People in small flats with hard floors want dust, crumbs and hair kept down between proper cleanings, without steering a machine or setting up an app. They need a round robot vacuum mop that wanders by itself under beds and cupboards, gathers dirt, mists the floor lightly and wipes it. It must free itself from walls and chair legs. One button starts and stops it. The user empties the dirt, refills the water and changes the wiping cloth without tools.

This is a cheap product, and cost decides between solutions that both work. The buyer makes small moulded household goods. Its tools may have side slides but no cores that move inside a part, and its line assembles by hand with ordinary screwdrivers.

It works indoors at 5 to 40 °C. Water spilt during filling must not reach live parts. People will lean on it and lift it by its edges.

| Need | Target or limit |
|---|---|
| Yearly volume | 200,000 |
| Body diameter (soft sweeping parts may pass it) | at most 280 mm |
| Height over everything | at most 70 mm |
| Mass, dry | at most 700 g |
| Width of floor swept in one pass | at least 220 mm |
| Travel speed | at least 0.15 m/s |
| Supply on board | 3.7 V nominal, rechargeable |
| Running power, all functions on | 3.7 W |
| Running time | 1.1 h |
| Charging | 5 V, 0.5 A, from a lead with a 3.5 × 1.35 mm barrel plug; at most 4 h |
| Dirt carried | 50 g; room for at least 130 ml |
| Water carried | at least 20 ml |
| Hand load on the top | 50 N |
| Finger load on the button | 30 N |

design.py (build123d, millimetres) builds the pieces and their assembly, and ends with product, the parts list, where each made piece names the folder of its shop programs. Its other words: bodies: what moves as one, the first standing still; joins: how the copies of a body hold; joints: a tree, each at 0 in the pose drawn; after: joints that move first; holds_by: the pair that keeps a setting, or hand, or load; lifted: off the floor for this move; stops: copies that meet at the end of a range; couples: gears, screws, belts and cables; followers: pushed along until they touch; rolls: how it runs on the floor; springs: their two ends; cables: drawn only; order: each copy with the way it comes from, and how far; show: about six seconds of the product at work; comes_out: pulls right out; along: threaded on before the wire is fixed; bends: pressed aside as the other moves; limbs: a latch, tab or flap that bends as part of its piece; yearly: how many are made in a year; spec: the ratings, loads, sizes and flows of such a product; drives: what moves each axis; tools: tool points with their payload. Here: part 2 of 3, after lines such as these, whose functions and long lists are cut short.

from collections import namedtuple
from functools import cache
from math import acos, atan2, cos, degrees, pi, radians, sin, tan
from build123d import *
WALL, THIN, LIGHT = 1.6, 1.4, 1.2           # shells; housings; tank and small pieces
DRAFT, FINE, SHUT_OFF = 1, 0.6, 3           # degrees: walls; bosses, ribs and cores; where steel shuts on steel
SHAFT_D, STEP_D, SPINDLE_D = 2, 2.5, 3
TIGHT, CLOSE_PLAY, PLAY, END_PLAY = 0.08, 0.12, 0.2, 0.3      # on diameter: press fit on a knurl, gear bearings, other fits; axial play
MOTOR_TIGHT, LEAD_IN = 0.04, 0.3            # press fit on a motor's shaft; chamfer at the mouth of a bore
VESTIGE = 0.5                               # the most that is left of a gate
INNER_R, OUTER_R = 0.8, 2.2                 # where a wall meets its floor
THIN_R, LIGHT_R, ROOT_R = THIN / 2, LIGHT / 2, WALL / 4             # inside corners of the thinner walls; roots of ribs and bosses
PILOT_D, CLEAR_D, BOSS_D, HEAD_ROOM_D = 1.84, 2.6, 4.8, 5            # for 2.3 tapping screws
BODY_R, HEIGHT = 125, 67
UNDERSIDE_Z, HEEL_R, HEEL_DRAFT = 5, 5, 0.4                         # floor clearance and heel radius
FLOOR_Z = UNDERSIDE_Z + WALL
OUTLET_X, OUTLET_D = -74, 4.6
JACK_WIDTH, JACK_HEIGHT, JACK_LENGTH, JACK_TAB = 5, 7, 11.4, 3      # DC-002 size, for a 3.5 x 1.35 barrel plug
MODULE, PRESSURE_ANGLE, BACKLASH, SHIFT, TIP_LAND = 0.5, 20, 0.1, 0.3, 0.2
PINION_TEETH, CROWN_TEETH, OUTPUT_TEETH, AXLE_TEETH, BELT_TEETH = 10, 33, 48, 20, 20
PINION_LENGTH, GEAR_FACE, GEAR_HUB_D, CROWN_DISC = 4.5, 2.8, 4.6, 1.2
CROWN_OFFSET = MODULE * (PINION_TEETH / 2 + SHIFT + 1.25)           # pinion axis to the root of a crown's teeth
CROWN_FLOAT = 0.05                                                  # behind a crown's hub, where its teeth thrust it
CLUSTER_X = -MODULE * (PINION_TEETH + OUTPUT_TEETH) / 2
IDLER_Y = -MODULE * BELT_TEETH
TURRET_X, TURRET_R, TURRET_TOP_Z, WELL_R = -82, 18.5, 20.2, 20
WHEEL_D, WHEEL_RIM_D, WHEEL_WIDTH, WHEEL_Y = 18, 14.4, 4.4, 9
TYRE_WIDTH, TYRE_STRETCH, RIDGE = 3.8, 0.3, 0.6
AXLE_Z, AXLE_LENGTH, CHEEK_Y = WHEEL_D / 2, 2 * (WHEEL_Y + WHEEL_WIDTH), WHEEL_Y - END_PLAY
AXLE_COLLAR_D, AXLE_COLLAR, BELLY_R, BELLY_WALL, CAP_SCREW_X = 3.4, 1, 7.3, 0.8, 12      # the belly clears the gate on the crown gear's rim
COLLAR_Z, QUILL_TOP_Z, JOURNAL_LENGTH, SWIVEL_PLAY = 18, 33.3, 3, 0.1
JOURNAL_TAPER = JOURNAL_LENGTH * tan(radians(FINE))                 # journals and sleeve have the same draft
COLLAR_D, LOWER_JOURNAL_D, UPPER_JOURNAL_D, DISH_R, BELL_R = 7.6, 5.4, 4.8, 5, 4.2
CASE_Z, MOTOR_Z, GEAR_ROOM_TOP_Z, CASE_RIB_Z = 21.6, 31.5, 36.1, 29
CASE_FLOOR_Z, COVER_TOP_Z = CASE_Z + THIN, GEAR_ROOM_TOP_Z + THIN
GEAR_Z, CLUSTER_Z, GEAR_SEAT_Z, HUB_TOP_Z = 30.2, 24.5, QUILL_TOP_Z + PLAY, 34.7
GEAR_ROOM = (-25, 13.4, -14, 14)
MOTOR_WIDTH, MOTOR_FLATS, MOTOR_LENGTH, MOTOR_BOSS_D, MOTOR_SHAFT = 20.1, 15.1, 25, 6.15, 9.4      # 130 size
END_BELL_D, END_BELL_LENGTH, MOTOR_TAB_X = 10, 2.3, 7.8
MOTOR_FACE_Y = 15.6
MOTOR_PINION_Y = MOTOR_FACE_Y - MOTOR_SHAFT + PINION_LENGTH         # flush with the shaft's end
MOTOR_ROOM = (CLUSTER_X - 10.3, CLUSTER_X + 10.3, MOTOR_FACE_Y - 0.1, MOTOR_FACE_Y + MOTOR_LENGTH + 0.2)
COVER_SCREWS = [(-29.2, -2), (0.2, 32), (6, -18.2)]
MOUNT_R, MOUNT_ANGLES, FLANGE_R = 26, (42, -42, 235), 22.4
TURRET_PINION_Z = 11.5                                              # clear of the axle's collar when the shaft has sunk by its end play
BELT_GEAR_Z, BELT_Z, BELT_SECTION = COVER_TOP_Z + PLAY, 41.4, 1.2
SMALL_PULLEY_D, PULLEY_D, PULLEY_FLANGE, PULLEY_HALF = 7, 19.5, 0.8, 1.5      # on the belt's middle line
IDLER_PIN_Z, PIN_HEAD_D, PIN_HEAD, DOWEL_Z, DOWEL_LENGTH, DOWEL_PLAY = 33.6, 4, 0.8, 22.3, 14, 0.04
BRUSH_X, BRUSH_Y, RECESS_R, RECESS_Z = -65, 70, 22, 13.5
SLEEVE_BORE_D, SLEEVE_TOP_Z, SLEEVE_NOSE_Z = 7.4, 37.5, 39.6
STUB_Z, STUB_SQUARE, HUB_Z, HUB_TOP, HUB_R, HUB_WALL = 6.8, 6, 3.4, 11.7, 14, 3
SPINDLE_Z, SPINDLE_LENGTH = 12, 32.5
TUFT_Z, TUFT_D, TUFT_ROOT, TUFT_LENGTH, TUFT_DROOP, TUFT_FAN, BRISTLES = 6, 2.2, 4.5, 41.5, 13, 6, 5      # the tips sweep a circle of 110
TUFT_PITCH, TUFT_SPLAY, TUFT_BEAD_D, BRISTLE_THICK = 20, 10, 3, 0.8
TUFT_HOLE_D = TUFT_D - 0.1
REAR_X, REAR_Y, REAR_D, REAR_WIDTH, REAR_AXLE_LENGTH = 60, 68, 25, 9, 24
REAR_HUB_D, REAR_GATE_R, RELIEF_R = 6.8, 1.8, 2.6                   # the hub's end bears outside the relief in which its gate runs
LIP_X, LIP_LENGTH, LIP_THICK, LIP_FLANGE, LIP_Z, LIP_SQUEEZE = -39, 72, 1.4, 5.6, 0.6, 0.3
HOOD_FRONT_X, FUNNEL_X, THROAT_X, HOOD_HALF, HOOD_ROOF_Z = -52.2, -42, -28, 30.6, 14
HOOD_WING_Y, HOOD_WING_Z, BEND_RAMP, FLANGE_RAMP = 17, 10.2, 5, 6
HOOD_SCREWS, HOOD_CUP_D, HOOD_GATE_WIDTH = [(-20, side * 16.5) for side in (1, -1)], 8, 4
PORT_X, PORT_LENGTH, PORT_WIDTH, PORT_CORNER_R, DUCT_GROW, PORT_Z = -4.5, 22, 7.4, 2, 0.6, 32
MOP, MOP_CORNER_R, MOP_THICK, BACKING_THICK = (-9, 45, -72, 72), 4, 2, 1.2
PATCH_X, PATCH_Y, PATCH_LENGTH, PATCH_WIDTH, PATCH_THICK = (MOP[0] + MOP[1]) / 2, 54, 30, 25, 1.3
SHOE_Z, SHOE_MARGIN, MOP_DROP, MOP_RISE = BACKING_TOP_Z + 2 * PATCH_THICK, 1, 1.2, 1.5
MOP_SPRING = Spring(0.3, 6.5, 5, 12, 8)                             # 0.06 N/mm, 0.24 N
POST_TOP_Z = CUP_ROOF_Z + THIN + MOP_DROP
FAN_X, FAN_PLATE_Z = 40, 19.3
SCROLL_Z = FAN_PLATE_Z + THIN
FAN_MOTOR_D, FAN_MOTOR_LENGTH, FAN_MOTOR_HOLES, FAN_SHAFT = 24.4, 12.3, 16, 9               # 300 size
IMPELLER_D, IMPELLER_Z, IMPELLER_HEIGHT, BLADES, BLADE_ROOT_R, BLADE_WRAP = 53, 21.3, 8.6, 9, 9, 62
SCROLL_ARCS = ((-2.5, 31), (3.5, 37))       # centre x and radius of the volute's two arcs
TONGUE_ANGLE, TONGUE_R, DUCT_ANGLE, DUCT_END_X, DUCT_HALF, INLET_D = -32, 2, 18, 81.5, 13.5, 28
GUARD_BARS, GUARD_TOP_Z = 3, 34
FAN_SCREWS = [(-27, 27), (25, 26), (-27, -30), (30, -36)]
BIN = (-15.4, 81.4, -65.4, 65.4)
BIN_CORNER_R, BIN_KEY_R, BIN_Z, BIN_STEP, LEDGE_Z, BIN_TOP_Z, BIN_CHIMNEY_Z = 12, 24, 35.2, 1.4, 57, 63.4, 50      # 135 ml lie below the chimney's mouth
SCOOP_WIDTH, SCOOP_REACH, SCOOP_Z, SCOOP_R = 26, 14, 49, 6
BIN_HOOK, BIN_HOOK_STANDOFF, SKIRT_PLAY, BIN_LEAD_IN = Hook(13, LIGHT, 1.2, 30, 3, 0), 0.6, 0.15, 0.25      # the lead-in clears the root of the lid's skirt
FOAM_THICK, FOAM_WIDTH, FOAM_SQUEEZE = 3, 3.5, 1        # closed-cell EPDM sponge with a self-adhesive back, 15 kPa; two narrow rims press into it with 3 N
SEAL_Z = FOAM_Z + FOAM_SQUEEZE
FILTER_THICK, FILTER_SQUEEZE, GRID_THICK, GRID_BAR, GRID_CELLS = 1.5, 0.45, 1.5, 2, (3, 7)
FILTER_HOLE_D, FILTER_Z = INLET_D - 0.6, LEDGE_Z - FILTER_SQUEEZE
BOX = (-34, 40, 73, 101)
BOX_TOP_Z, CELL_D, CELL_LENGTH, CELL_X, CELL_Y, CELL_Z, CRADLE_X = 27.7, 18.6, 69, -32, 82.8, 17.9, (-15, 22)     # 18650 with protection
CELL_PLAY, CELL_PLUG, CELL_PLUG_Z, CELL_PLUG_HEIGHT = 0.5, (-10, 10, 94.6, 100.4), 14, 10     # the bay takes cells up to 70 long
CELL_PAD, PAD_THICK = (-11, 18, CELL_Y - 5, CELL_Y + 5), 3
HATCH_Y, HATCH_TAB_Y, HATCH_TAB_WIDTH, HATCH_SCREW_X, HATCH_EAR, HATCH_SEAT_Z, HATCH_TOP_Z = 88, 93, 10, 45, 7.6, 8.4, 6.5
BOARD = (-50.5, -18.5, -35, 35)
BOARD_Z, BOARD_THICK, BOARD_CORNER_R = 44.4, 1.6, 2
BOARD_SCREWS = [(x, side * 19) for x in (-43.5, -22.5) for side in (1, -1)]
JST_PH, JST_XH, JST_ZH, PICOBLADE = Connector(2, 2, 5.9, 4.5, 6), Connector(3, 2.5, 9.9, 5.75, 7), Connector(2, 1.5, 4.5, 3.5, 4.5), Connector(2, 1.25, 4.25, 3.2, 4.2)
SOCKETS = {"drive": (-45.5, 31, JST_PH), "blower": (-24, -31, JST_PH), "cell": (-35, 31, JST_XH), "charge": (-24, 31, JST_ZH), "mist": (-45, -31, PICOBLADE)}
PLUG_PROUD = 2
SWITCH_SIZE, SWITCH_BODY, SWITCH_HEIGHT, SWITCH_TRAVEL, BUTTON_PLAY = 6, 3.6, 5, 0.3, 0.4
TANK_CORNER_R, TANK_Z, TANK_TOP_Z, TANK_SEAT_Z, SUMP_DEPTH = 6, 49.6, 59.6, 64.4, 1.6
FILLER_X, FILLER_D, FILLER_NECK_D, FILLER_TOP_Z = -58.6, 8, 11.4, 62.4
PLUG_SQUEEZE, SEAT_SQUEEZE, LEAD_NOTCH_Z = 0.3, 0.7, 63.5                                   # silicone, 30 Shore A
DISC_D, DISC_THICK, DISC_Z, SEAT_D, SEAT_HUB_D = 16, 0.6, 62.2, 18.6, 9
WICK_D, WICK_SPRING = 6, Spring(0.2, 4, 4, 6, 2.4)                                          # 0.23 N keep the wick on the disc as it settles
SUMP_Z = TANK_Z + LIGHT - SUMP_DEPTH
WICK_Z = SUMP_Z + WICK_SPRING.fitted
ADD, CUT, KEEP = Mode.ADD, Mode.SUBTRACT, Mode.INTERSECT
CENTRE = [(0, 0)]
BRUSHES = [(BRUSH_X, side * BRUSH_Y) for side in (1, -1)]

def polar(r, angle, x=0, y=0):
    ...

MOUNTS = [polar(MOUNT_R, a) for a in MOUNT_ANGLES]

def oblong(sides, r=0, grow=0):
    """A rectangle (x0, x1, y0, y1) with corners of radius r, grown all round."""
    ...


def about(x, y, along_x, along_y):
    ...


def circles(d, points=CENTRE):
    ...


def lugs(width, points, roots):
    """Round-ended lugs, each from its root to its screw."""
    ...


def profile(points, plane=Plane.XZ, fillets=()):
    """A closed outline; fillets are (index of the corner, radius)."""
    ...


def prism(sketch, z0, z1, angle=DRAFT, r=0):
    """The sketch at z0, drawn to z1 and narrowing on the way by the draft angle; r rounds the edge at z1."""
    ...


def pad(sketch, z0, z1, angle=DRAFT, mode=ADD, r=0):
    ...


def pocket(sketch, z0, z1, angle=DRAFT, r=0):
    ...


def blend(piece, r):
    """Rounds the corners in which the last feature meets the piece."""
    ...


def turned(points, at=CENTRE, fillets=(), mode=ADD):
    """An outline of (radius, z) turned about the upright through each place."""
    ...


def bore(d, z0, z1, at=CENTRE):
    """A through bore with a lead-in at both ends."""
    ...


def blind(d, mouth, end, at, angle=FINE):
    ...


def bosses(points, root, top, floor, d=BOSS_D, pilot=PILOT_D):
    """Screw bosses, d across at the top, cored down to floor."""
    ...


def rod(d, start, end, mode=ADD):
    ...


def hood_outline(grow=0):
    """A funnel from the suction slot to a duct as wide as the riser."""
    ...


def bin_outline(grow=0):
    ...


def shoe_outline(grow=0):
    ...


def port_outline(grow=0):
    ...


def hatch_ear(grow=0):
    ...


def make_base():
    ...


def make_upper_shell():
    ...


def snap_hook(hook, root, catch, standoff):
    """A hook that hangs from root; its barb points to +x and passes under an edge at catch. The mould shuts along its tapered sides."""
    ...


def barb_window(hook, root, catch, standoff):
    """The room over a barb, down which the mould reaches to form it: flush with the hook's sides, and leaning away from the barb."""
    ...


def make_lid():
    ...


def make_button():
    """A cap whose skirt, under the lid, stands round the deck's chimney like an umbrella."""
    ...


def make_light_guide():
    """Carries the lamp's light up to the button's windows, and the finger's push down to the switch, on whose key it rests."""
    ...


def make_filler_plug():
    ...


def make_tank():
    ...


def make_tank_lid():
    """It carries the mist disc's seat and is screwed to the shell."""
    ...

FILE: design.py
@cache
def make_disc_seat():
    """A silicone grommet: it holds the mist disc's rim in a groove, guides the wick in its hub, and its ear seals the filler's neck to the shell."""
    foot, top, r, hub, wick = TANK_TOP_Z + LIGHT, TANK_SEAT_Z + SEAT_SQUEEZE, DISC_D / 2, SEAT_HUB_D / 2 + PLUG_SQUEEZE, WICK_D / 2 + PLAY
    filler = (FILLER_X - OUTLET_X, 0)
    with BuildPart() as seat:
        pad(lugs(FILLER_NECK_D + 0.6, [filler], CENTRE), FILLER_TOP_Z, top, 0)
        pocket(circles(FILLER_D + 1.2, [filler]) + circles(SEAT_D - 1), FILLER_TOP_Z, top, 0)
        turned([(wick, foot - 2.4), (hub - 0.7, foot - 2.4), (hub, foot - 1.6), (hub, foot), (SEAT_D / 2, foot), (SEAT_D / 2, top), (r - 0.7, top), (r - 0.7, DISC_Z + DISC_THICK),
                (r, DISC_Z + DISC_THICK), (r, DISC_Z), (r - 1.5, DISC_Z), (r - 1.5, DISC_Z - 0.4), (wick, DISC_Z - 0.4)])
        pocket(oblong((-0.85, 0.85, -SEAT_D, 0)), LEAD_NOTCH_Z, top, 0)       # the disc's two leads are potted in this notch with silicone sealant
    return seat.part


def make_mist_disc():
    with BuildPart() as disc:
        pad(circles(DISC_D), 0, DISC_THICK, 0)
    return disc.part


def make_wick():
    with BuildPart() as wick:
        pad(circles(WICK_D), 0, DISC_Z - WICK_Z, 0)
    return wick.part


def coil(spring):
    with BuildPart() as body:
        pad(circles(spring.outer), 0, spring.fitted, 0)
        pocket(circles(spring.outer - 2 * spring.wire), 0, spring.fitted, 0)
    return body.part


def make_wick_spring():
    return coil(WICK_SPRING)


# ---- Gears
def involute(angle):
    return tan(angle) - angle


def half_tooth(teeth, shift, r):
    """Half the angle that an involute tooth spans at radius r, without backlash."""
    pressure = radians(PRESSURE_ANGLE)
    base = MODULE * teeth / 2 * cos(pressure)
    return (pi / 2 + 2 * shift * tan(pressure)) / teeth + involute(pressure) - involute(acos(min(base / r, 1)))


def spur_outline(teeth, shift=0):
    pitch = MODULE * teeth / 2
    root, tip = pitch + MODULE * (shift - 1.25), pitch + MODULE * (shift + 1)
    start = max(root + 0.1, pitch * cos(radians(PRESSURE_ANGLE)))
    radii = (root, start, (start + tip) / 2, tip)
    spans = [degrees(half_tooth(teeth, shift, r) - BACKLASH / 4 / pitch) for r in radii]
    rising, falling = ([polar(r, side * s) for r, s in zip(radii, spans)] for side in (-1, 1))
    with BuildLine() as tooth:
        Line(*rising[:2])
        ThreePointArc(*rising[1:])
        Line(rising[3], falling[3])
        ThreePointArc(*falling[:0:-1])
        Polyline(falling[1], falling[0], polar(root, 360 / teeth - spans[0]))
    with BuildSketch() as sketch:
        make_face([edge.rotate(Axis.Z, 360 * k / teeth) for k in range(teeth) for edge in tooth.edges()])
    return sketch.sketch


def crown_face(teeth):
    """Inner and outer radius of a crown's teeth."""
    return MODULE * teeth / 2, MODULE * teeth / 2 * (1.08 + 2 / teeth)


def crown_teeth(teeth, z):
    """Face teeth on the plane z; at each radius they are the rack that rolls with the 10-tooth pinion."""
    with BuildPart() as tooth:
        for r in crown_face(teeth):
            rolling = r * PINION_TEETH / teeth
            slope = tan(acos(MODULE * PINION_TEETH / 2 * cos(radians(PRESSURE_ANGLE)) / rolling))
            half = rolling * (pi / PINION_TEETH - half_tooth(PINION_TEETH, SHIFT, rolling)) - BACKLASH / 2
            line = CROWN_OFFSET - rolling
            high = min(line + (half - TIP_LAND / 2) / slope, 2.25 * MODULE)
            foot, top = min(half + line * slope, pi * r / teeth - 0.08), half - (high - line) * slope
            with BuildSketch(Plane.YZ.offset(r)):
                Polygon((-foot, z), (foot, z), (top, z + high), (-top, z + high), align=None)
        loft(ruled=True)
    add([Rot(Z=90 + 360 * k / teeth) * tooth.part.solid() for k in range(teeth)])


@cache
def make_pinion():
    with BuildPart() as pinion:
        pad(spur_outline(PINION_TEETH, SHIFT), 0, PINION_LENGTH, 0)
        bore(SHAFT_D - MOTOR_TIGHT, 0, PINION_LENGTH)
    return pinion.part


@cache
def make_cluster_gear():
    """A pinion that stands on a crown gear; it runs free on a dowel."""
    face, top = MOTOR_Z - CROWN_OFFSET - CLUSTER_Z, HUB_TOP_Z - CLUSTER_Z
    with BuildPart() as gear:
        pad(circles(GEAR_HUB_D), face - CROWN_DISC, 0)
        pad(circles(2 * crown_face(CROWN_TEETH)[1] + 0.2), face - CROWN_DISC, face, 0)
        pad(spur_outline(PINION_TEETH, SHIFT), face, top, 0)
        crown_teeth(CROWN_TEETH, face)
        bore(SHAFT_D + CLOSE_PLAY, 0, top)
    return gear.part


@cache
def make_output_gear():
    """Its bell stands over the swivel's sleeve. Its hub is the shaft's upper journal, in the cover."""
    rim, seat, shoulder, top = MODULE * OUTPUT_TEETH / 2 - 2.3, GEAR_SEAT_Z - GEAR_Z, HUB_TOP_Z - GEAR_Z, COVER_TOP_Z - GEAR_Z
    with BuildPart() as gear:
        pad(spur_outline(OUTPUT_TEETH, -SHIFT), 0, GEAR_FACE, 0)
        pad(circles(2 * (BELL_R + LIGHT)), GEAR_FACE, shoulder)
        turned([(0, shoulder), (GEAR_HUB_D / 2, shoulder), (GEAR_HUB_D / 2, top - PLAY), (GEAR_HUB_D / 2 - PLAY, top), (0, top)])
        pocket(circles(2 * rim), 0, GEAR_FACE - THIN, 3)
        pocket(circles(2 * BELL_R), GEAR_FACE - THIN, seat)
        blind(SHAFT_D - TIGHT, seat, top, CENTRE, 0)
    return gear.part


CROWN_END_Y = CHEEK_Y - LIGHT - 2 * CROWN_FLOAT       # the cheek's draft takes up half of this gap
AXLE_CROWN_LENGTH = CROWN_END_Y - CROWN_OFFSET


@cache
def make_axle_crown():
    with BuildPart() as gear:
        pad(circles(2 * crown_face(AXLE_TEETH)[1] + 0.2), 0, -CROWN_DISC, 0)
        pad(circles(GEAR_HUB_D + 0.4), -CROWN_DISC, -AXLE_CROWN_LENGTH)
        crown_teeth(AXLE_TEETH, 0)
        bore(STEP_D - TIGHT, -AXLE_CROWN_LENGTH, 0)
    return gear.part


def groove(d, z):
    """The outline of a pulley's rim, from below to above, for a belt whose middle runs on diameter d."""
    root, flange, half = (d - BELT_SECTION) / 2, d / 2 + PULLEY_FLANGE, BELT_SECTION / 2 + 0.05
    return [(flange, z - PULLEY_HALF), (flange, z - half - 0.2), (root, z - half), (root, z + half), (flange, z + half + 0.2), (flange, z + PULLEY_HALF)]


def belt_gear(bore_d, recess=0):
    z = BELT_Z - BELT_GEAR_Z
    with BuildPart() as gear:
        pad(spur_outline(BELT_TEETH), 0, z - PULLEY_HALF, 0)
        turned([(0, z - PULLEY_HALF), *groove(SMALL_PULLEY_D, z), (0, z + PULLEY_HALF)])
        if recess:
            pocket(circles(GEAR_HUB_D), 0, recess)
        bore(bore_d, recess, z + PULLEY_HALF)
    return gear.part


@cache
def make_belt_gear():
    """Its recess clears the gate on the output gear's hub."""
    return belt_gear(SHAFT_D - TIGHT, VESTIGE)


@cache
def make_idler_gear():
    return belt_gear(STEP_D + CLOSE_PLAY)


def shaft_outline(*steps):
    """A shaft with chamfered ends; each step is a diameter and the z at which it ends."""
    starts = [0] + [z for _, z in steps]
    side = [(d / 2, z) for (d, end), start in zip(steps, starts) for z in (start, end)]
    (foot, _), (head, length) = side[0], side[-1]
    return [(0, 0), (foot - LEAD_IN, 0), (foot, LEAD_IN), *side[1:-1], (head, length - LEAD_IN), (head - LEAD_IN, length), (0, length)]


def shaft(outline):
    """Headed steel wire, knurled where a gear, wheel or pulley is pressed on: up to a shoulder, or flush with the end."""
    with BuildPart() as pin:
        turned(outline)
    return pin.part


TURRET_SHAFT = shaft_outline((SHAFT_D, PINION_LENGTH), (STEP_D, GEAR_SEAT_Z - TURRET_PINION_Z), (SHAFT_D, BELT_Z + PULLEY_HALF - TURRET_PINION_Z))
# the crown gear passes free over the wheel's knurl, and stops on the collar
CROWN_SEAT = AXLE_LENGTH / 2 - CROWN_OFFSET
DRIVE_AXLE = shaft_outline((SHAFT_D, CROWN_SEAT - AXLE_CROWN_LENGTH + PLAY), (STEP_D, CROWN_SEAT), (AXLE_COLLAR_D, CROWN_SEAT + AXLE_COLLAR),
                           (STEP_D, AXLE_LENGTH / 2 + CROWN_END_Y), (SHAFT_D, AXLE_LENGTH))
BRUSH_SPINDLE = shaft_outline((SPINDLE_D, SPINDLE_LENGTH))
PIN_NECK = BELT_Z + PULLEY_HALF + PLAY - IDLER_PIN_Z
IDLER_PIN = shaft_outline((SHAFT_D, COVER_TOP_Z - IDLER_PIN_Z), (STEP_D, PIN_NECK), (PIN_HEAD_D, PIN_NECK + PIN_HEAD))


def make_turret_shaft():
    return shaft(TURRET_SHAFT)


def make_drive_axle():
    return shaft(DRIVE_AXLE)


def make_brush_spindle():
    return shaft(BRUSH_SPINDLE)


def make_idler_pin():
    return shaft(IDLER_PIN)


# ---- Turret and gearbox
CAP_SCREWS = [(side * CAP_SCREW_X, 0) for side in (1, -1)]


def cheek_outline(inset=0):
    """The middle of the turret, between its wheels."""
    with BuildSketch() as sketch:
        Circle(TURRET_R - inset)
        Rectangle(3 * TURRET_R, 2 * (CHEEK_Y - inset), mode=KEEP)
    return sketch.sketch


@cache
def make_turret():
    roof, nose = TURRET_TOP_Z - LIGHT, TURRET_PINION_Z + PINION_LENGTH + PLAY
    lower, upper, inner = LOWER_JOURNAL_D / 2, UPPER_JOURNAL_D / 2, (STEP_D + CLOSE_PLAY) / 2
    with BuildPart() as turret:
        pad(circles(2 * TURRET_R), AXLE_Z, TURRET_TOP_Z, FINE, r=LIGHT_R + LIGHT)
        with BuildSketch(mode=Mode.PRIVATE) as gear_room:
            add(cheek_outline(LIGHT))
            fillet(gear_room.vertices().filter_by(lambda v: abs(v.Y) > 1), INNER_R)
        pocket(gear_room.sketch, AXLE_Z, roof, FINE, LIGHT_R)
        with BuildSketch(mode=Mode.PRIVATE) as wheel_rooms:
            Circle(TURRET_R - LIGHT)
            Rectangle(3 * TURRET_R, 2 * CHEEK_Y, mode=CUT)
            fillet(wheel_rooms.vertices().filter_by(lambda v: abs(v.X) > 1), 0.8)
        pocket(wheel_rooms.sketch, AXLE_Z, roof, FINE, LIGHT_R)
        # the quill stands in a dish, as low as the pinion lets it: thrust collar, lower and upper journal
        pad(circles(2 * (DISH_R + LIGHT)), roof + 0.5, nose)
        blend(turret, ROOT_R)
        pocket(circles(2 * DISH_R), TURRET_TOP_Z, nose + THIN, r=LIGHT_R)
        turned([(0, nose), (COLLAR_D / 2, nose), (COLLAR_D / 2, COLLAR_Z), (lower, COLLAR_Z), (lower - JOURNAL_TAPER, COLLAR_Z + JOURNAL_LENGTH),
                (upper + 0.15, COLLAR_Z + JOURNAL_LENGTH + LEAD_IN), (upper, QUILL_TOP_Z - JOURNAL_LENGTH), (upper - JOURNAL_TAPER, QUILL_TOP_Z - PLAY), (upper - PLAY, QUILL_TOP_Z), (0, QUILL_TOP_Z)])
        # a recess clears the pinion's gate; the shaft bears only at the quill's foot, so it carries none of the tyres' pull
        foot = nose + VESTIGE
        pocket(circles(MODULE * PINION_TEETH), nose, foot)
        turned([(0, foot), (inner + LEAD_IN, foot), (inner, foot + LEAD_IN), (inner, foot + JOURNAL_LENGTH), (inner + 0.05, foot + JOURNAL_LENGTH + LEAD_IN),
                (inner + 0.2, QUILL_TOP_Z), (0, QUILL_TOP_Z)], mode=CUT)
        bosses(CAP_SCREWS, roof + 0.5, AXLE_Z, roof)
        blend(turret, ROOT_R)
        rod(SHAFT_D + CLOSE_PLAY, (0, -CHEEK_Y - 1, AXLE_Z), (0, CHEEK_Y + 1, AXLE_Z), CUT)
    return turret.part


@cache
def make_turret_cap():
    """Flush with the underside, but for a belly round the crown gear: that lies within the tyres' circle, so an edge in the floor meets the tyres first."""
    across, low = ((0, -TURRET_R, AXLE_Z), (0, TURRET_R, AXLE_Z)), AXLE_Z - BELLY_R - 1
    with BuildPart() as cap:
        pad(oblong(about(0, 0, 3 * TURRET_R, 2 * TURRET_R)), AXLE_Z, UNDERSIDE_Z, 0)
        rod(2 * BELLY_R, *across)
        pad(cheek_outline(), AXLE_Z, low, mode=KEEP)
        with BuildPart(mode=CUT):
            rod(2 * (BELLY_R - BELLY_WALL), *across)
            pad(cheek_outline(LIGHT), AXLE_Z, low, mode=KEEP)
        for side in (1, -1):
            with BuildPart(mode=CUT):
                pad(cheek_outline(LIGHT), UNDERSIDE_Z, AXLE_Z - THIN)
                pad(oblong(about(side * (BELLY_R + TURRET_R / 2), 0, TURRET_R, 2 * TURRET_R)), UNDERSIDE_Z, AXLE_Z, mode=KEEP)
        pocket(circles(CLEAR_D, CAP_SCREWS), AXLE_Z, UNDERSIDE_Z, 0)
        # two tongues locate it in the turret
        pad(oblong(about(CAP_SCREW_X + 4.1, 0, LIGHT, 7)) + oblong(about(-CAP_SCREW_X - 4.1, 0, LIGHT, 7)), AXLE_Z, AXLE_Z + LIGHT, 5)
        rod(SHAFT_D + CLOSE_PLAY, (0, -CHEEK_Y - 1, AXLE_Z), (0, CHEEK_Y + 1, AXLE_Z), CUT)
    return cap.part


TYRE_Z = WHEEL_WIDTH - TYRE_WIDTH / 2


def ridge(r):
    """The ridge round a drive wheel's rim, or the groove in its tyre, from below to above."""
    return [(r, TYRE_Z - RIDGE), (r + RIDGE, TYRE_Z - RIDGE / 2), (r + RIDGE, TYRE_Z + RIDGE / 2), (r, TYRE_Z + RIDGE)]


@cache
def make_drive_wheel():
    """Its hollow side, at z = 0, is toward the turret; a ridge keeps the tyre on when it scrubs."""
    r, hub, web = WHEEL_RIM_D / 2, GEAR_HUB_D / 2, WHEEL_WIDTH - THIN
    with BuildPart() as wheel:
        turned([(0, 0), (hub, 0), (hub + 0.1, web), (r - LIGHT - 0.1, web), (r - LIGHT, 0), (r, 0), *ridge(r),
                (r, WHEEL_WIDTH - LEAD_IN), (r - LEAD_IN, WHEEL_WIDTH), (0, WHEEL_WIDTH)])
        bore(SHAFT_D - TIGHT, 0, WHEEL_WIDTH)
    return wheel.part


@cache
def make_tyre():
    r, inner = WHEEL_RIM_D / 2 - TYRE_STRETCH, WHEEL_WIDTH - TYRE_WIDTH
    with BuildPart() as tyre:
        turned([(r, inner), (WHEEL_D / 2, inner), (WHEEL_D / 2, WHEEL_WIDTH), (r, WHEEL_WIDTH), *ridge(r)[::-1]], fillets=[(1, 0.7), (2, 0.7)])
    return tyre.part


def cover_lugs():
    x0, x1, y0, y1 = GEAR_ROOM
    roots = [(x0 - 1, COVER_SCREWS[0][1]), (MOTOR_ROOM[1] + 1, COVER_SCREWS[1][1]), (COVER_SCREWS[2][0], y0 - 1)]
    return lugs(BOSS_D, COVER_SCREWS, roots)


def motor_notches():
    """Seats for the 130 motor's front boss and for the larger one on its end bell, and ways for its tabs."""
    rod(MOTOR_BOSS_D + 0.1, (CLUSTER_X, GEAR_ROOM[3] - 1, MOTOR_Z), (CLUSTER_X, MOTOR_FACE_Y + 1, MOTOR_Z), CUT)
    for d, x in ((END_BELL_D + 0.1, CLUSTER_X), (2.8, CLUSTER_X - MOTOR_TAB_X), (2.8, CLUSTER_X + MOTOR_TAB_X)):
        rod(d, (x, MOTOR_ROOM[3] - 1, MOTOR_Z), (x, MOTOR_ROOM[3] + 2 * THIN, MOTOR_Z), CUT)


@cache
def make_gearbox_case():
    with BuildPart() as case:
        for outline in (oblong(GEAR_ROOM, 4, THIN), oblong(MOTOR_ROOM, 0.5, THIN), cover_lugs()):
            pad(outline, MOTOR_Z, CASE_Z, -FINE)
        # the flange closes the turret well, and a spigot centres it there
        pad(circles(2 * FLANGE_R), CASE_Z, CASE_FLOOR_Z, 0)
        for mount in MOUNTS:
            pad(lugs(6.4, [mount], [(0.8 * mount[0], 0.8 * mount[1])]), CASE_Z, CASE_FLOOR_Z, 0)
        turned([(WELL_R - 1.3, CASE_Z), (WELL_R - PLAY, CASE_Z), (WELL_R - PLAY, CASE_Z - 0.7), (WELL_R - PLAY - LEAD_IN, CASE_Z - 1), (WELL_R - 1.3, CASE_Z - 1)])
        pocket(oblong(GEAR_ROOM, 4), MOTOR_Z, CASE_FLOOR_Z, FINE)
        pocket(oblong(MOTOR_ROOM, 0.5), MOTOR_Z, CASE_FLOOR_Z, FINE)
        for y in (MOTOR_FACE_Y + 5, MOTOR_FACE_Y + MOTOR_LENGTH - 5):
            pad(oblong(about(CLUSTER_X, y, 12, 1)), CASE_FLOOR_Z, MOTOR_Z - MOTOR_FLATS / 2, 0)
        motor_notches()
        # the swivel's sleeve, with a bearing at each end, braced to three walls
        lower, upper = (LOWER_JOURNAL_D + SWIVEL_PLAY) / 2, (UPPER_JOURNAL_D + SWIVEL_PLAY) / 2
        for rib in ((0, GEAR_ROOM[1] + 0.5, -0.5, 0.5), (-0.5, 0.5, GEAR_ROOM[2] - 0.5, GEAR_ROOM[3] + 0.5)):
            pad(oblong(rib), CASE_RIB_Z, CASE_FLOOR_Z, -FINE)
        turned([(0, COLLAR_Z), (lower + 1.3, COLLAR_Z), (lower + THIN, CASE_Z), (upper + LIGHT, QUILL_TOP_Z), (0, QUILL_TOP_Z)])
        turned([(0, COLLAR_Z), (lower + LEAD_IN, COLLAR_Z), (lower, COLLAR_Z + LEAD_IN), (lower - JOURNAL_TAPER, COLLAR_Z + JOURNAL_LENGTH),
                (lower - 0.15, QUILL_TOP_Z - JOURNAL_LENGTH - LEAD_IN), (upper, QUILL_TOP_Z - JOURNAL_LENGTH), (upper - JOURNAL_TAPER, QUILL_TOP_Z), (0, QUILL_TOP_Z)], mode=CUT)
        # the seat of the cluster gear's dowel
        pad(circles(GEAR_HUB_D, [(CLUSTER_X, 0)]), DOWEL_Z - LIGHT, CLUSTER_Z - CROWN_FLOAT, 0)
        blind(SHAFT_D + DOWEL_PLAY, CLUSTER_Z - CROWN_FLOAT, DOWEL_Z, [(CLUSTER_X, 0)], 0)
        blind(PILOT_D, MOTOR_Z, CASE_FLOOR_Z, COVER_SCREWS)
        pocket(circles(CLEAR_D, MOUNTS), CASE_Z, CASE_FLOOR_Z, 0)
    return case.part


@cache
def make_gearbox_cover():
    hump, boss_end = MOTOR_Z + MOTOR_FLATS / 2, HUB_TOP_Z + PLAY
    with BuildPart() as cover:
        pad(oblong(GEAR_ROOM, 4, THIN), MOTOR_Z, COVER_TOP_Z, FINE, r=OUTER_R)
        pad(oblong(MOTOR_ROOM, 0.5, THIN), MOTOR_Z, hump + LIGHT, FINE, r=THIN)
        pad(cover_lugs(), MOTOR_Z, MOTOR_Z + THIN, 0)
        pocket(oblong(GEAR_ROOM, 4), MOTOR_Z, GEAR_ROOM_TOP_Z, FINE, INNER_R)
        pocket(oblong(MOTOR_ROOM, 0.5), MOTOR_Z, hump, FINE)
        motor_notches()
        for d, place, end in ((GEAR_HUB_D + 2 * THIN, (0, 0), boss_end), (GEAR_HUB_D, (CLUSTER_X, 0), boss_end), (GEAR_HUB_D, (0, IDLER_Y), IDLER_PIN_Z)):
            pad(circles(d, [place]), end, GEAR_ROOM_TOP_Z + 0.5, -FINE)
        blind(GEAR_HUB_D + CLOSE_PLAY, boss_end, COVER_TOP_Z, CENTRE, 0)
        pocket(circles(SHAFT_D - TIGHT, [(0, IDLER_Y)]), IDLER_PIN_Z, COVER_TOP_Z, 0)
        blind(SHAFT_D + DOWEL_PLAY, boss_end, DOWEL_Z + DOWEL_LENGTH + 0.1, [(CLUSTER_X, 0)], 0)
        pocket(circles(CLEAR_D, COVER_SCREWS), MOTOR_Z, MOTOR_Z + THIN, 0)
    return cover.part

def make_drive_motor():
    """A 130 motor; its front face is at z = 0."""
    with BuildPart() as motor:
        pad(circles(MOTOR_WIDTH), 0, -MOTOR_LENGTH, 0)
        pad(oblong(about(0, 0, 2 * MOTOR_WIDTH, MOTOR_FLATS)), 0, -MOTOR_LENGTH, 0, KEEP)
        pad(circles(MOTOR_BOSS_D), 0, 1.6, 0)
        pad(circles(END_BELL_D), -MOTOR_LENGTH, -MOTOR_LENGTH - END_BELL_LENGTH, 0)
        for side in (1, -1):
            pad(oblong(about(side * MOTOR_TAB_X, 0, 2, 0.5)), -MOTOR_LENGTH, -MOTOR_LENGTH - 3.5, 0)
        pocket(circles(SHAFT_D + 0.06), 1.6, -MOTOR_LENGTH, 0)
    return motor.part


def make_drive_rotor():
    with BuildPart() as rotor:
        turned([(r, z - MOTOR_LENGTH + 0.1) for r, z in shaft_outline((SHAFT_D, MOTOR_LENGTH + MOTOR_SHAFT - 0.1))])
    return rotor.part


# ---- Side brushes and rear wheels
@cache
def make_brush_pulley():
    foot, top, rim = SLEEVE_NOSE_Z + PLAY - BELT_Z, SPINDLE_Z + SPINDLE_LENGTH - BELT_Z, PULLEY_D / 2 - 2.2
    hub = SPINDLE_D / 2 + THIN
    with BuildPart() as pulley:
        turned([(rim, -PULLEY_HALF), *groove(PULLEY_D, 0), (rim, PULLEY_HALF)])
        turned([(0, foot), (hub, foot), (hub - 0.1, top), (0, top)])
        with BuildSketch(Plane.XY.offset(-PULLEY_HALF)):
            Rectangle(2 * rim + 1, WALL)
            Rectangle(WALL, 2 * rim + 1)
        extrude(amount=2 * PULLEY_HALF - 0.6)
        bore(SPINDLE_D - TIGHT, foot, top)
    return pulley.part


@cache
def make_brush_stub():
    """The spindle's lower journal and thrust flange, and the square that the brush is screwed on to."""
    flange, journal = RECESS_Z - PLAY, SLEEVE_BORE_D / 2 - 0.15
    top = flange + 4.4
    with BuildPart() as stub:
        pad(oblong(about(0, 0, STUB_SQUARE, STUB_SQUARE), 0.6), SPINDLE_Z, STUB_Z, FINE)
        chamfer(stub.faces().sort_by(Axis.Z)[0].edges(), 0.4)
        turned([(0, SPINDLE_Z), (journal + 2, SPINDLE_Z), (journal + 2, flange), (journal, flange), (journal - 0.05, top - 0.4), (journal - 0.4, top), (0, top)])
        blind(SPINDLE_D - TIGHT, top, SPINDLE_Z, CENTRE, 0)
        blind(PILOT_D, STUB_Z, SPINDLE_Z, CENTRE)
    return stub.part


# two fans of three tufts; each frame stands on the hub's outside, with x along the tuft
TUFTS = [Rot(Z=arm + k * TUFT_PITCH) * Pos(HUB_R, 0, TUFT_Z) * Rot(Z=k * (TUFT_SPLAY - TUFT_PITCH)) * Rot(Y=TUFT_DROOP) for arm in (90, 270) for k in (1, 0, -1)]


def brush_hub_blank():
    floor = HUB_Z + THIN
    with BuildPart() as hub:
        turned([(0, HUB_Z), (HUB_R - 0.3, HUB_Z), (HUB_R, HUB_TOP), (HUB_R - HUB_WALL + 0.3, HUB_TOP), (HUB_R - HUB_WALL, floor), (0, floor)], fillets=[(1, 1.2)])
        pad(oblong(about(0, 0, STUB_SQUARE, STUB_SQUARE), 0.6, THIN), HUB_TOP, floor - 0.5, -FINE)
        pocket(oblong(about(0, 0, STUB_SQUARE, STUB_SQUARE), 0.6, PLAY / 2), HUB_TOP, STUB_Z, FINE)
        pocket(circles(HEAD_ROOM_D), HUB_Z, STUB_Z - THIN, 0)
        pocket(circles(CLEAR_D), HUB_Z, STUB_Z, 0)
    return hub.part


@cache
def make_brush_hub():
    with BuildPart() as hub:
        add(brush_hub_blank())
        for tuft in TUFTS:
            rod(TUFT_HOLE_D, (tuft * Pos(X=1)).position, (tuft * Pos(X=-TUFT_ROOT)).position, CUT)
    return hub.part


def make_tuft():
    """A bundle of nylon filaments that fans out along x. The floor bends its tips up by 4 mm, and its root is melted to a bead inside the hub."""
    droop, half = radians(TUFT_DROOP), BRISTLE_THICK / 2
    bent = TUFT_LENGTH * tan(droop) - (TUFT_Z - half) / cos(droop)
    with BuildPart() as tuft:
        for k in range(BRISTLES):
            across = k / (BRISTLES - 1) - 0.5
            root, tip, wide = across * TUFT_D * 0.55, across * TUFT_FAN, TUFT_D / 7
            pad(profile([(1, root - wide), (TUFT_LENGTH, tip - wide), (TUFT_LENGTH, tip + wide), (1, root + wide)], Plane.XY), -1, bent + 1, 0)
        with BuildSketch(Plane.XZ):
            with BuildLine():
                for z in (-half, half):
                    TangentArc((0, z), (TUFT_LENGTH, bent + z), tangent=(1, 0))
                for x, z in ((0, 0), (TUFT_LENGTH, bent)):
                    Line((x, z - half), (x, z + half))
            make_face()
        extrude(amount=TUFT_FAN, both=True, mode=KEEP)
        rod(TUFT_D, (-TUFT_ROOT, 0, 0), (2, 0, 0))
        with Locations((-TUFT_ROOT, 0, 0)):
            Sphere(TUFT_BEAD_D / 2)
    return tuft.part


@cache
def make_rear_wheel():
    r, half, hub = REAR_D / 2, REAR_WIDTH / 2, REAR_HUB_D / 2
    with BuildPart() as wheel:
        with BuildSketch(Plane.XZ):
            with BuildLine():
                side = [(r - 0.9, half), (r - 2.2, half), (r - 2.1 - 0.4, 0.8), (hub + 0.1, 0.8), (hub, half + 0.6), (0, half + 0.6)]
                Polyline(*side, *[(u, -v) for u, v in side[::-1]])
                ThreePointArc((r - 0.9, -half), (r, 0), (r - 0.9, half))
            make_face()
        revolve(axis=Axis.Z)
        bore(SHAFT_D + PLAY, -half - 0.6, half + 0.6)
    return wheel.part


def make_belt(small, large):
    """A square rubber belt as it lies round a small pulley and a large one."""
    way = Vector(large) - Vector(small)
    with BuildPart() as loop:
        with BuildSketch():
            for grow, mode in ((BELT_SECTION / 2, ADD), (-BELT_SECTION / 2, CUT)):
                r0, r1 = SMALL_PULLEY_D / 2 + grow, PULLEY_D / 2 + grow
                a = degrees(acos((r0 - r1) / way.length))
                with BuildLine():
                    ThreePointArc(polar(r0, a), (-r0, 0), polar(r0, -a))
                    Line(polar(r0, -a), polar(r1, -a, way.length))
                    ThreePointArc(polar(r1, -a, way.length), (way.length + r1, 0), polar(r1, a, way.length))
                    Line(polar(r1, a, way.length), polar(r0, a))
                make_face(mode=mode)
        extrude(amount=BELT_SECTION / 2, both=True)
    return Location((*small, BELT_Z), Vector(1, 0).get_signed_angle(way, Vector(0, 0, 1))) * loop.part


# ---- Air path
# the lip's section, as (x, z): a blade under a flange
LIP_SIDE = [(LIP_THICK / 2 - 0.2, LIP_Z), (LIP_THICK / 2, FLOOR_Z), (LIP_FLANGE / 2, FLOOR_Z), (LIP_FLANGE / 2, FLOOR_Z + LIGHT)]
LIP_SECTION = LIP_SIDE + [(-x, z) for x, z in LIP_SIDE[::-1]]


def make_intake_lip():
    with BuildPart() as lip:
        extrude(profile(LIP_SECTION), LIP_LENGTH / 2, both=True)
    return lip.part


def duct(grow):
    """The air's way, or with grow the hood round it: high in the middle for crumbs, low over the slot's ends, and up the riser."""
    side = [(2 * HOOD_HALF, FLOOR_Z), (2 * HOOD_HALF, HOOD_WING_Z + grow), (HOOD_WING_Y + grow, HOOD_WING_Z + grow), (PORT_LENGTH / 2 + 1 + grow, HOOD_ROOF_Z + grow)]
    with BuildPart() as body:
        extrude(profile(side + [(-y, z) for y, z in side[::-1]], Plane.YZ), BODY_R, both=True)
        pad(hood_outline(grow), FLOOR_Z, HOOD_ROOF_Z + 2 * THIN, mode=KEEP)
        fillet(body.edges(Select.NEW).filter_by_position(Axis.Z, HOOD_WING_Z - 0.1, SEAL_Z), THIN_R + grow)
        pad(port_outline(grow), SEAL_Z, HOOD_ROOF_Z - 0.5, -FINE)
    return body.part


@cache
def make_intake_hood():
    """With the base's floor it forms the duct from the suction slot to the bin; the riser is straight and open to view when the bin is out."""
    with BuildPart() as hood:
        add(duct(THIN))
        pad(lugs(HOOD_CUP_D, HOOD_SCREWS, [(x, y / 2) for x, y in HOOD_SCREWS]), FLOOR_Z, HOOD_ROOF_Z + THIN, FINE)
        pocket(circles(BOSS_D + 2 * PLAY + 0.1, HOOD_SCREWS), FLOOR_Z, HOOD_ROOF_Z, FINE)
        add(duct(0), mode=CUT)
        pocket(oblong(about(LIP_X, 0, LIP_FLANGE + PLAY, 2 * LIP_LENGTH)), FLOOR_Z, FLOOR_Z + LIGHT - LIP_SQUEEZE, 0)      # clamps the lip
        pocket(circles(CLEAR_D, HOOD_SCREWS), HOOD_ROOF_Z, HOOD_ROOF_Z + THIN, 0)
    return hood.part


def volute_outline(grow=0, beyond=0):
    """Two arcs of a spiral, the tongue, and the straight duct to the grille."""
    (x1, r1), (x2, r2) = SCROLL_ARCS
    tongue, heel, far = polar(r1, TONGUE_ANGLE, x1), polar(r2, DUCT_ANGLE - 90, x2), DUCT_END_X + 10
    outer = (far, heel[1] + (far - heel[0]) * tan(radians(DUCT_ANGLE)))
    inner = (far, tongue[1] + (far - tongue[0]) * (DUCT_HALF - tongue[1]) / (DUCT_END_X - tongue[0]))
    with BuildSketch() as sketch:
        with BuildLine():
            ThreePointArc(tongue, (x1, r1), (x1 - r1, 0))
            ThreePointArc((x1 - r1, 0), (x2, -r2), heel)
            Polyline(heel, outer, inner, tongue)
        make_face()
        fillet(sketch.vertices().sort_by_distance(tongue)[0], TONGUE_R)
        if grow:
            offset(amount=grow, kind=Kind.INTERSECTION)
        add(oblong((-far, DUCT_END_X + beyond, -far, far)), mode=KEEP)
    return sketch.sketch


def blower_ears():
    return lugs(6.4, FAN_SCREWS, [(0.8 * x, 0.8 * y) for x, y in FAN_SCREWS])


FAN_MOTOR_SCREWS = [(side * FAN_MOTOR_HOLES / 2, 0) for side in (1, -1)]


@cache
def make_blower_plate():
    with BuildPart() as plate:
        pad(volute_outline(THIN), FAN_PLATE_Z, SCROLL_Z, 0)
        pad(blower_ears(), FAN_PLATE_Z, SCROLL_Z, 0)
        # two lips inside the volute's wall locate the scroll
        with BuildSketch(Plane.XY.offset(SCROLL_Z)):
            for (x, r), start in zip(SCROLL_ARCS, (0, 185)):
                with BuildLine(mode=Mode.PRIVATE) as lip:
                    CenterArc((x, 0), r - 0.65, start, 100)
                SlotArc(lip.wire(), 1)
        extrude(amount=1)
        bore(MOTOR_BOSS_D + 0.1, FAN_PLATE_Z, SCROLL_Z)
        pocket(circles(2.3, FAN_MOTOR_SCREWS), FAN_PLATE_Z, SCROLL_Z, 0)
        pocket(circles(CLEAR_D, FAN_SCREWS), FAN_PLATE_Z, SCROLL_Z, 0)
    return plate.part


@cache
def make_blower_scroll():
    with BuildPart() as scroll:
        pad(volute_outline(THIN, 4), SCROLL_Z, PORT_Z, r=OUTER_R)
        pocket(oblong((DUCT_END_X, BODY_R, -BODY_R, BODY_R)), SCROLL_Z, PORT_Z, -DRAFT)
        pad(blower_ears(), SCROLL_Z, SCROLL_Z + THIN, 0)
        pocket(volute_outline(0, 2), SCROLL_Z, PORT_Z - THIN, r=INNER_R)
        turned([(0, PORT_Z - THIN), (INLET_D / 2 - 0.6, PORT_Z - THIN), (INLET_D / 2 - 0.6, PORT_Z - 0.6), (INLET_D / 2, PORT_Z), (0, PORT_Z)], mode=CUT)
        pocket(circles(CLEAR_D, FAN_SCREWS), SCROLL_Z, SCROLL_Z + THIN, 0)
        # the rim that presses into the bin's foam ring
        middle = (INLET_D + FOAM_WIDTH) / 2
        turned([(middle - 0.7, PORT_Z), (middle + 0.7, PORT_Z), (middle + 0.6, SEAL_Z), (middle - 0.6, SEAL_Z)])
        # bars over the inlet keep fingers off the impeller when the bin is out
        bar = prism(oblong(about(0, 0, INLET_D - 0.2, THIN)), PORT_Z - THIN, GUARD_TOP_Z)
        add([Rot(Z=180 * k / GUARD_BARS) * bar for k in range(GUARD_BARS)])
    return scroll.part


@cache
def make_impeller():
    """Backward-curved blades on a plate whose raised middle clears the motor's screws; it turns anticlockwise."""
    r, dish, hub = IMPELLER_D / 2, FAN_MOTOR_HOLES / 2 + 2.5, GEAR_HUB_D / 2 + 0.2
    with BuildPart() as impeller:
        turned([(0, 0.8), (hub, 0.8), (hub, 1.5), (dish, 1.5), (dish + 4, 0), (r, 0), (r, 1.1), (dish + 4.2, 1.1), (dish + 0.2, 2.6), (hub + 0.1, 2.6), (hub, IMPELLER_HEIGHT - 1.6), (0, IMPELLER_HEIGHT - 1.6)])
        with BuildSketch(mode=Mode.PRIVATE) as outline:
            with BuildLine(mode=Mode.PRIVATE) as spine:
                ThreePointArc(polar(BLADE_ROOT_R, 0), polar((BLADE_ROOT_R + r) / 2, -0.62 * BLADE_WRAP), polar(r - 1, -BLADE_WRAP))
            SlotArc(spine.wire(), THIN)
        with BuildPart(mode=Mode.PRIVATE) as blade:
            pad(outline.sketch, 0.5, IMPELLER_HEIGHT, DRAFT)
            turned([(0, 0), (dish + 5.5, 0), (dish + 0.1, 2.1), (0, 2.1)], mode=CUT)
        add([Rot(Z=360 * k / BLADES) * blade.part.solid() for k in range(BLADES)])
        bore(SHAFT_D - MOTOR_TIGHT, 0.8, IMPELLER_HEIGHT - 1.6)
    return impeller.part


def make_blower_motor():
    """A flat 300 motor; its front face is at z = 0."""
    with BuildPart() as motor:
        pad(circles(FAN_MOTOR_D), 0, -FAN_MOTOR_LENGTH, 0)
        fillet(motor.edges().sort_by(Axis.Z)[-1], 0.8)
        pad(circles(MOTOR_BOSS_D), 0, THIN, 0)
        for side in (1, -1):
            pad(oblong(about(side * 3, -FAN_MOTOR_D / 2, 2, 5)), 2 - FAN_MOTOR_LENGTH, 2.5 - FAN_MOTOR_LENGTH, 0)
        pocket(circles(SHAFT_D + 0.06), THIN, 1 - FAN_MOTOR_LENGTH, 0)
        pocket(circles(2, FAN_MOTOR_SCREWS), 0, -3.5, 0)
    return motor.part


def make_blower_rotor():
    with BuildPart() as rotor:
        turned([(r, z + 1.1 - FAN_MOTOR_LENGTH) for r, z in shaft_outline((SHAFT_D, FAN_MOTOR_LENGTH + FAN_SHAFT - 1.1))])
    return rotor.part


@cache
def make_bin():
    floor = BIN_Z + THIN
    with BuildPart() as body:
        pad(bin_outline(), BIN_TOP_Z, LEDGE_Z - THIN, FINE)
        pad(bin_outline(-BIN_STEP), LEDGE_Z - THIN, BIN_Z, r=OUTER_R)
        fillet(body.faces().filter_by(Axis.Z).sort_by(Axis.Z)[1].inner_wires()[0].edges(), THIN_R)
        pocket(bin_outline(-THIN), BIN_TOP_Z, LEDGE_Z, FINE, r=THIN_R)
        chamfer(body.faces().sort_by(Axis.Z)[-1].inner_wires()[0].edges(), BIN_LEAD_IN)
        pocket(bin_outline(-BIN_STEP - THIN), LEDGE_Z, floor, r=INNER_R)
        # dirt comes up the short chimney and can't fall back; clean air goes down the tall one
        pad(port_outline(THIN), floor - 0.5, BIN_CHIMNEY_Z)
        blend(body, THIN_R)
        pocket(port_outline(), BIN_Z, BIN_CHIMNEY_Z)
        pad(circles(INLET_D + 2 * THIN, [(FAN_X, 0)]), floor - 0.5, LEDGE_Z)
        blend(body, THIN_R)
        pocket(circles(INLET_D, [(FAN_X, 0)]), BIN_Z, LEDGE_Z)
    return body.part


def filter_outline():
    with BuildSketch() as sketch:
        add(bin_outline(-THIN - END_PLAY))
        add(circles(FILTER_HOLE_D, [(FAN_X, 0)]), mode=CUT)
    return sketch.sketch


@cache
def make_filter_cloth():
    with BuildPart() as cloth:
        pad(filter_outline(), 0, FILTER_THICK, 0)
    return cloth.part


@cache
def make_filter_grid():
    frame = THIN + END_PLAY + 4
    x0, x1, y0, y1 = BIN[0] + frame, BIN[1] - frame, BIN[2] + frame, BIN[3] - frame
    pitch_x, pitch_y = (x1 - x0 + GRID_BAR) / GRID_CELLS[0], (y1 - y0 + GRID_BAR) / GRID_CELLS[1]
    with BuildPart() as grid:
        pad(filter_outline(), 0, GRID_THICK, 0)
        with BuildSketch():
            with Locations(((x0 + x1) / 2, 0)), GridLocations(pitch_x, pitch_y, *GRID_CELLS):
                RectangleRounded(pitch_x - GRID_BAR, pitch_y - GRID_BAR, 1)
            add(bin_outline(-frame), mode=KEEP)
            add(oblong((x0 - 1, x1 - pitch_x, -pitch_y / 2, pitch_y / 2)), mode=CUT)       # blind over the dirt's chimney, whose jet would clog the felt
            add(circles(INLET_D + 5, [(FAN_X, 0)]), mode=CUT)
        extrude(amount=GRID_THICK, mode=CUT)
    return grid.part


BIN_HOOKS = [Location(((BIN[0] + BIN[1]) / 2, side * (BIN[3] + BIN_HOOK_STANDOFF)), -side * 90) for side in (1, -1)]
BIN_CATCH = BIN_HOOK, BIN_TOP_Z + 0.3, LEDGE_Z - THIN, BIN_HOOK_STANDOFF


@cache
def make_bin_lid():
    grid_top, top = FILTER_Z + FILTER_THICK + GRID_THICK, BIN_TOP_Z + LIGHT
    with BuildPart() as lid:
        pad(bin_outline(), BIN_TOP_Z, top, 0)
        # the skirt stands in the bin's mouth; it and three pegs squeeze the filter on to the ledge and the tall chimney
        pad(bin_outline(-THIN - SKIRT_PLAY), BIN_TOP_Z, grid_top, FINE)
        fillet(lid.faces().filter_by(Axis.Z).sort_by(Axis.Z)[1].inner_wires()[0].edges(), ROOT_R)
        chamfer(lid.faces().sort_by(Axis.Z)[0].edges(), LEAD_IN)
        pocket(bin_outline(-2 * THIN), grid_top, BIN_TOP_Z, FINE, LIGHT_R)
        pad(circles(2, [polar(INLET_D / 2 + 1.1, a, FAN_X) for a in (0, 120, 240)]), BIN_TOP_Z, grid_top)
        # thumb tabs over the well's scoops; from each a hook catches under the bin's step, and is moulded through a window
        pad(oblong(about((BIN[0] + BIN[1]) / 2, 0, SCOOP_WIDTH - 6, 2 * BIN[3] + 8), 2), BIN_TOP_Z, top, 0)
        for place in BIN_HOOKS:
            add(place * barb_window(*BIN_CATCH), mode=CUT)
            add(place * snap_hook(*BIN_CATCH))
    return lid.part


def make_port_ring():
    with BuildPart() as ring:
        pad(port_outline(FOAM_WIDTH), 0, FOAM_THICK, 0)
        pocket(port_outline(), 0, FOAM_THICK, 0)
    return ring.part


def make_inlet_ring():
    with BuildPart() as ring:
        pad(circles(INLET_D + 2 * FOAM_WIDTH), 0, FOAM_THICK, 0)
        pocket(circles(INLET_D), 0, FOAM_THICK, 0)
    return ring.part


# ---- Mop
def make_mop_backing():
    """Spreads the shoes' push over the whole cloth, and peels off with it."""
    with BuildPart() as backing:
        pad(oblong(MOP, MOP_CORNER_R), 0, BACKING_THICK, 0)
    return backing.part


@cache
def make_mop_shoe():
    """Carries a hook patch; its post stands in the spring, and hangs by a screw's flange when the robot is lifted."""
    with BuildPart() as shoe:
        pad(shoe_outline(), 0, WALL, 0)
        chamfer(shoe.faces().sort_by(Axis.Z)[-1].edges(), LEAD_IN)
        bosses(CENTRE, WALL, POST_TOP_Z - SHOE_Z, WALL)
    return shoe.part


def make_mop_spring():
    return coil(MOP_SPRING)


def make_mop_cloth():
    with BuildPart() as cloth:
        pad(oblong(MOP, MOP_CORNER_R), 0, MOP_THICK, 0)
    return cloth.part


def make_patch():
    with BuildPart() as patch:
        pad(oblong(about(0, 0, PATCH_LENGTH, PATCH_WIDTH), 1), 0, PATCH_THICK, 0)
    return patch.part


# ---- Supply and controls
@cache
def make_hatch():
    top = HATCH_TOP_Z
    with BuildPart() as hatch:
        pad(oblong(BOX, 1, -PLAY), UNDERSIDE_Z, top, 0)
        pad(hatch_ear(), UNDERSIDE_Z, HATCH_SEAT_Z)
        pocket(circles(HEAD_ROOM_D, [(HATCH_SCREW_X, HATCH_Y)]), UNDERSIDE_Z, HATCH_SEAT_Z - THIN, 0)
        pocket(circles(CLEAR_D, [(HATCH_SCREW_X, HATCH_Y)]), UNDERSIDE_Z, HATCH_SEAT_Z, 0)
        x, z = BOX[0], FLOOR_Z + 0.1
        extrude(profile([(x - 2.4, z), (x + PLAY, z), (x + PLAY, top - 0.5), (x + 1.6, top - 0.5), (x + 1.6, z + LIGHT), (x - 2.4, z + LIGHT)], Plane.XZ.offset(-HATCH_TAB_Y)), HATCH_TAB_WIDTH / 2, both=True)
    return hatch.part


def make_cell():
    with BuildPart() as cell:
        pad(circles(CELL_D), 0, CELL_LENGTH, 0)
        fillet(cell.edges().filter_by(GeomType.CIRCLE), 1)
    return cell.part


def make_cell_pad():
    """EVA foam on the hatch; it presses the cell into its cradles."""
    with BuildPart() as cushion:
        pad(oblong(CELL_PAD, 1), 0, PAD_THICK, 0)
    return cushion.part


def make_cell_plug():
    """A mated pair of keyed three-pole wire plugs, 2.5 mm pitch."""
    with BuildPart() as plug:
        pad(oblong(about(0, 0, CELL_PLUG[1] - CELL_PLUG[0], CELL_PLUG[3] - CELL_PLUG[2]), 0.4), -CELL_PLUG_HEIGHT / 2, CELL_PLUG_HEIGHT / 2, 0)
    return plug.part


@cache
def make_board():
    with BuildPart() as board:
        pad(oblong(BOARD, BOARD_CORNER_R), 0, BOARD_THICK, 0)
        pocket(circles(2.7, BOARD_SCREWS), 0, BOARD_THICK, 0)
    return board.part


def make_switch():
    with BuildPart() as switch:
        pad(oblong(about(0, 0, SWITCH_SIZE, SWITCH_SIZE), 0.3), 0, SWITCH_BODY, 0)
        pocket(circles(3.6), SWITCH_BODY, 1.5, 0)
    return switch.part


def make_switch_key():
    with BuildPart() as key:
        pad(circles(3.5), 1.5 + SWITCH_TRAVEL, SWITCH_HEIGHT, 0)
    return key.part


def make_lead_socket(kind):
    """An upright header; the slot in one wall keys the plug."""
    with BuildPart() as socket:
        pad(oblong(about(0, 0, kind.width, kind.depth)), 0, -kind.height, 0)
        pocket(oblong(about(0, 0, kind.width - 1, kind.depth - 1)), -kind.height, -1.5, 0)
        pocket(oblong(about(0, kind.depth / 2 - 0.25, 1.2, 1)), -kind.height, -1.5, 0)
    return socket.part


def make_lead_plug(kind):
    with BuildPart() as plug:
        pad(oblong(about(0, 0, kind.width - 1.04, kind.depth - 1.04)), -1.5, -kind.height, 0)
        pad(oblong(about(0, kind.depth / 2 - 0.35, 1, 0.6)), -2, -kind.height, 0)
        pad(oblong(about(0, 0, kind.width - 0.1, kind.depth - 0.1)), -kind.height, -kind.height - PLUG_PROUD, 0)
    return plug.part


def make_charging_socket():
    """A socket for a 3.5 x 1.35 barrel plug, with its mouth at z = 0; it comes with its lead soldered on."""
    with BuildPart() as socket:
        pad(oblong(about(0, 0, JACK_WIDTH, JACK_HEIGHT), 0.3), 0, -JACK_LENGTH, 0)
        turned([(0, 0), (1.9, 0), (1.9, -8), (0.65, -8), (0.65, -1), (0, -1)], mode=CUT)
        for side in (1, -1):
            pad(oblong(about(0, side * 1.5, 2, 0.4)), -JACK_LENGTH, -JACK_LENGTH - JACK_TAB, 0)
    return socket.part


def screw(d, length, head_d, head, point):
    """A pan-head screw with a cross recess; its head bears at z = 0."""
    with BuildPart() as body:
        turned([(0, -length), (0.25 if point > 1 else d / 2 - point, -length), (d / 2, point - length), (d / 2, 0), (head_d / 2, 0), (head_d / 2, 0.55 * head), (head_d / 3, head), (0, head)])
        for size in ((head_d / 2, d / 4), (d / 4, head_d / 2)):
            pocket(oblong(about(0, 0, *size)), head, head / 3, 0)
    return body.part


def make_shoe_screw():
    """A tapping screw with a flange under its head."""
    with BuildPart() as body:
        add(screw(2.3, 6, 4.4, 2.1, 1.8))
        pad(circles(7), 0, 0.6, 0)
    return body.part


def make_dowel(length):
    with BuildPart() as dowel:
        pad(circles(SHAFT_D), 0, length, 0)
        chamfer(dowel.edges().filter_by(GeomType.CIRCLE), 0.2)
    return dowel.part


# ---- Places
ON_TURRET, ON_FAN = Pos(TURRET_X, 0), Pos(FAN_X, 0)
TO_LEFT, TO_RIGHT, UPSIDE_DOWN = Rot(X=90), Rot(X=-90), Rot(X=180)
ON_MOTOR = Pos(TURRET_X + CLUSTER_X, 0, MOTOR_Z) * TO_LEFT
ON_BRUSHES = [Location((x, y), degrees(atan2(y, x))) for x, y in BRUSHES]
ON_WHEELS = [Pos(TURRET_X, WHEEL_Y, AXLE_Z) * TO_RIGHT, Pos(TURRET_X, -WHEEL_Y, AXLE_Z) * TO_LEFT]
ON_SOCKETS = {name: Pos(x, y, BOARD_Z) for name, (x, y, _) in SOCKETS.items()}

if __name__ == "__main__":
    tapping, short_tapping, shell_screw = screw(2.3, 8, 4.4, 1.9, 1.8), screw(2.3, 6, 4.4, 1.9, 1.8), screw(2.6, 8, 4.9, 2.15, 2.1)
    motor_screw, rear_axle, tuft, patch = screw(2, 4, 4, 1.6, 0.25), make_dowel(REAR_AXLE_LENGTH), make_tuft(), make_patch()
    spindle, lead_socket, lead_plug = make_brush_spindle(), make_lead_socket(JST_PH), make_lead_plug(JST_PH)
    mop_spring, shoe_screw = make_mop_spring(), make_shoe_screw()
    assembly = Compound(children=[
        Location() * make_base(),  # Base-1
        Location() * make_upper_shell(),  # Upper shell-1
        Location() * make_lid(),  # Lid-1
        Location() * make_button(),  # Button-1
        Location() * make_light_guide(),  # Light guide-1
        Location() * make_filler_plug(),  # Filler plug-1
        Location() * make_tank(),  # Tank-1
        Location() * make_tank_lid(),  # Tank lid-1
        Pos(OUTLET_X, 0) * make_disc_seat(),  # Disc seat-1
        Pos(OUTLET_X, 0, DISC_Z) * make_mist_disc(),  # Mist disc-1
        Pos(OUTLET_X, 0, WICK_Z) * make_wick(),  # Wick-1
        Pos(OUTLET_X, 0, SUMP_Z) * make_wick_spring(),  # Wick spring-1
        ON_TURRET * make_gearbox_case(),  # Gearbox case-1
        ON_TURRET * make_gearbox_cover(),  # Gearbox cover-1
        ON_MOTOR * Pos(Z=-MOTOR_FACE_Y) * make_drive_motor(),  # Drive motor-1
        ON_MOTOR * Pos(Z=-MOTOR_FACE_Y) * make_drive_rotor(),  # Drive rotor-1
        ON_MOTOR * Pos(Z=-MOTOR_PINION_Y) * make_pinion(),  # Pinion-1
        Pos(TURRET_X, 0, TURRET_PINION_Z) * make_pinion(),  # Pinion-2
        Pos(TURRET_X + CLUSTER_X, 0, DOWEL_Z) * make_dowel(DOWEL_LENGTH),  # Cluster dowel-1
        Pos(TURRET_X + CLUSTER_X, 0, CLUSTER_Z) * make_cluster_gear(),  # Cluster gear-1
        Pos(TURRET_X, 0, GEAR_Z) * Rot(Z=180 / OUTPUT_TEETH) * make_output_gear(),  # Output gear-1
        Pos(TURRET_X, 0, TURRET_PINION_Z) * make_turret_shaft(),  # Turret shaft-1
        Pos(TURRET_X, 0, BELT_GEAR_Z) * make_belt_gear(),  # Belt gear-1
        Pos(TURRET_X, IDLER_Y, BELT_GEAR_Z) * Rot(Z=180 / BELT_TEETH) * make_idler_gear(),  # Idler gear-1
        Pos(TURRET_X, IDLER_Y, IDLER_PIN_Z) * make_idler_pin(),  # Idler pin-1
        ON_TURRET * make_turret(),  # Turret-1
        ON_TURRET * make_turret_cap(),  # Turret cap-1
        Pos(TURRET_X, AXLE_LENGTH / 2, AXLE_Z) * TO_LEFT * make_drive_axle(),  # Drive axle-1
        Pos(TURRET_X, CROWN_OFFSET, AXLE_Z) * TO_LEFT * make_axle_crown(),  # Axle crown-1
        *[place * make_drive_wheel() for place in ON_WHEELS],  # Drive wheel
        *[place * make_tyre() for place in ON_WHEELS],  # Tyre
        make_belt((TURRET_X, 0), BRUSHES[0]),  # Right belt-1
        make_belt((TURRET_X, IDLER_Y), BRUSHES[1]),  # Left belt-1
        *[place * Pos(Z=BELT_Z) * make_brush_pulley() for place in ON_BRUSHES],  # Brush pulley
        *[place * Pos(Z=SPINDLE_Z) * spindle for place in ON_BRUSHES],  # Brush spindle
        *[place * make_brush_stub() for place in ON_BRUSHES],  # Brush stub
        *[place * make_brush_hub() for place in ON_BRUSHES],  # Brush hub
        *[place * frame * tuft for place in ON_BRUSHES for frame in TUFTS],  # Tuft
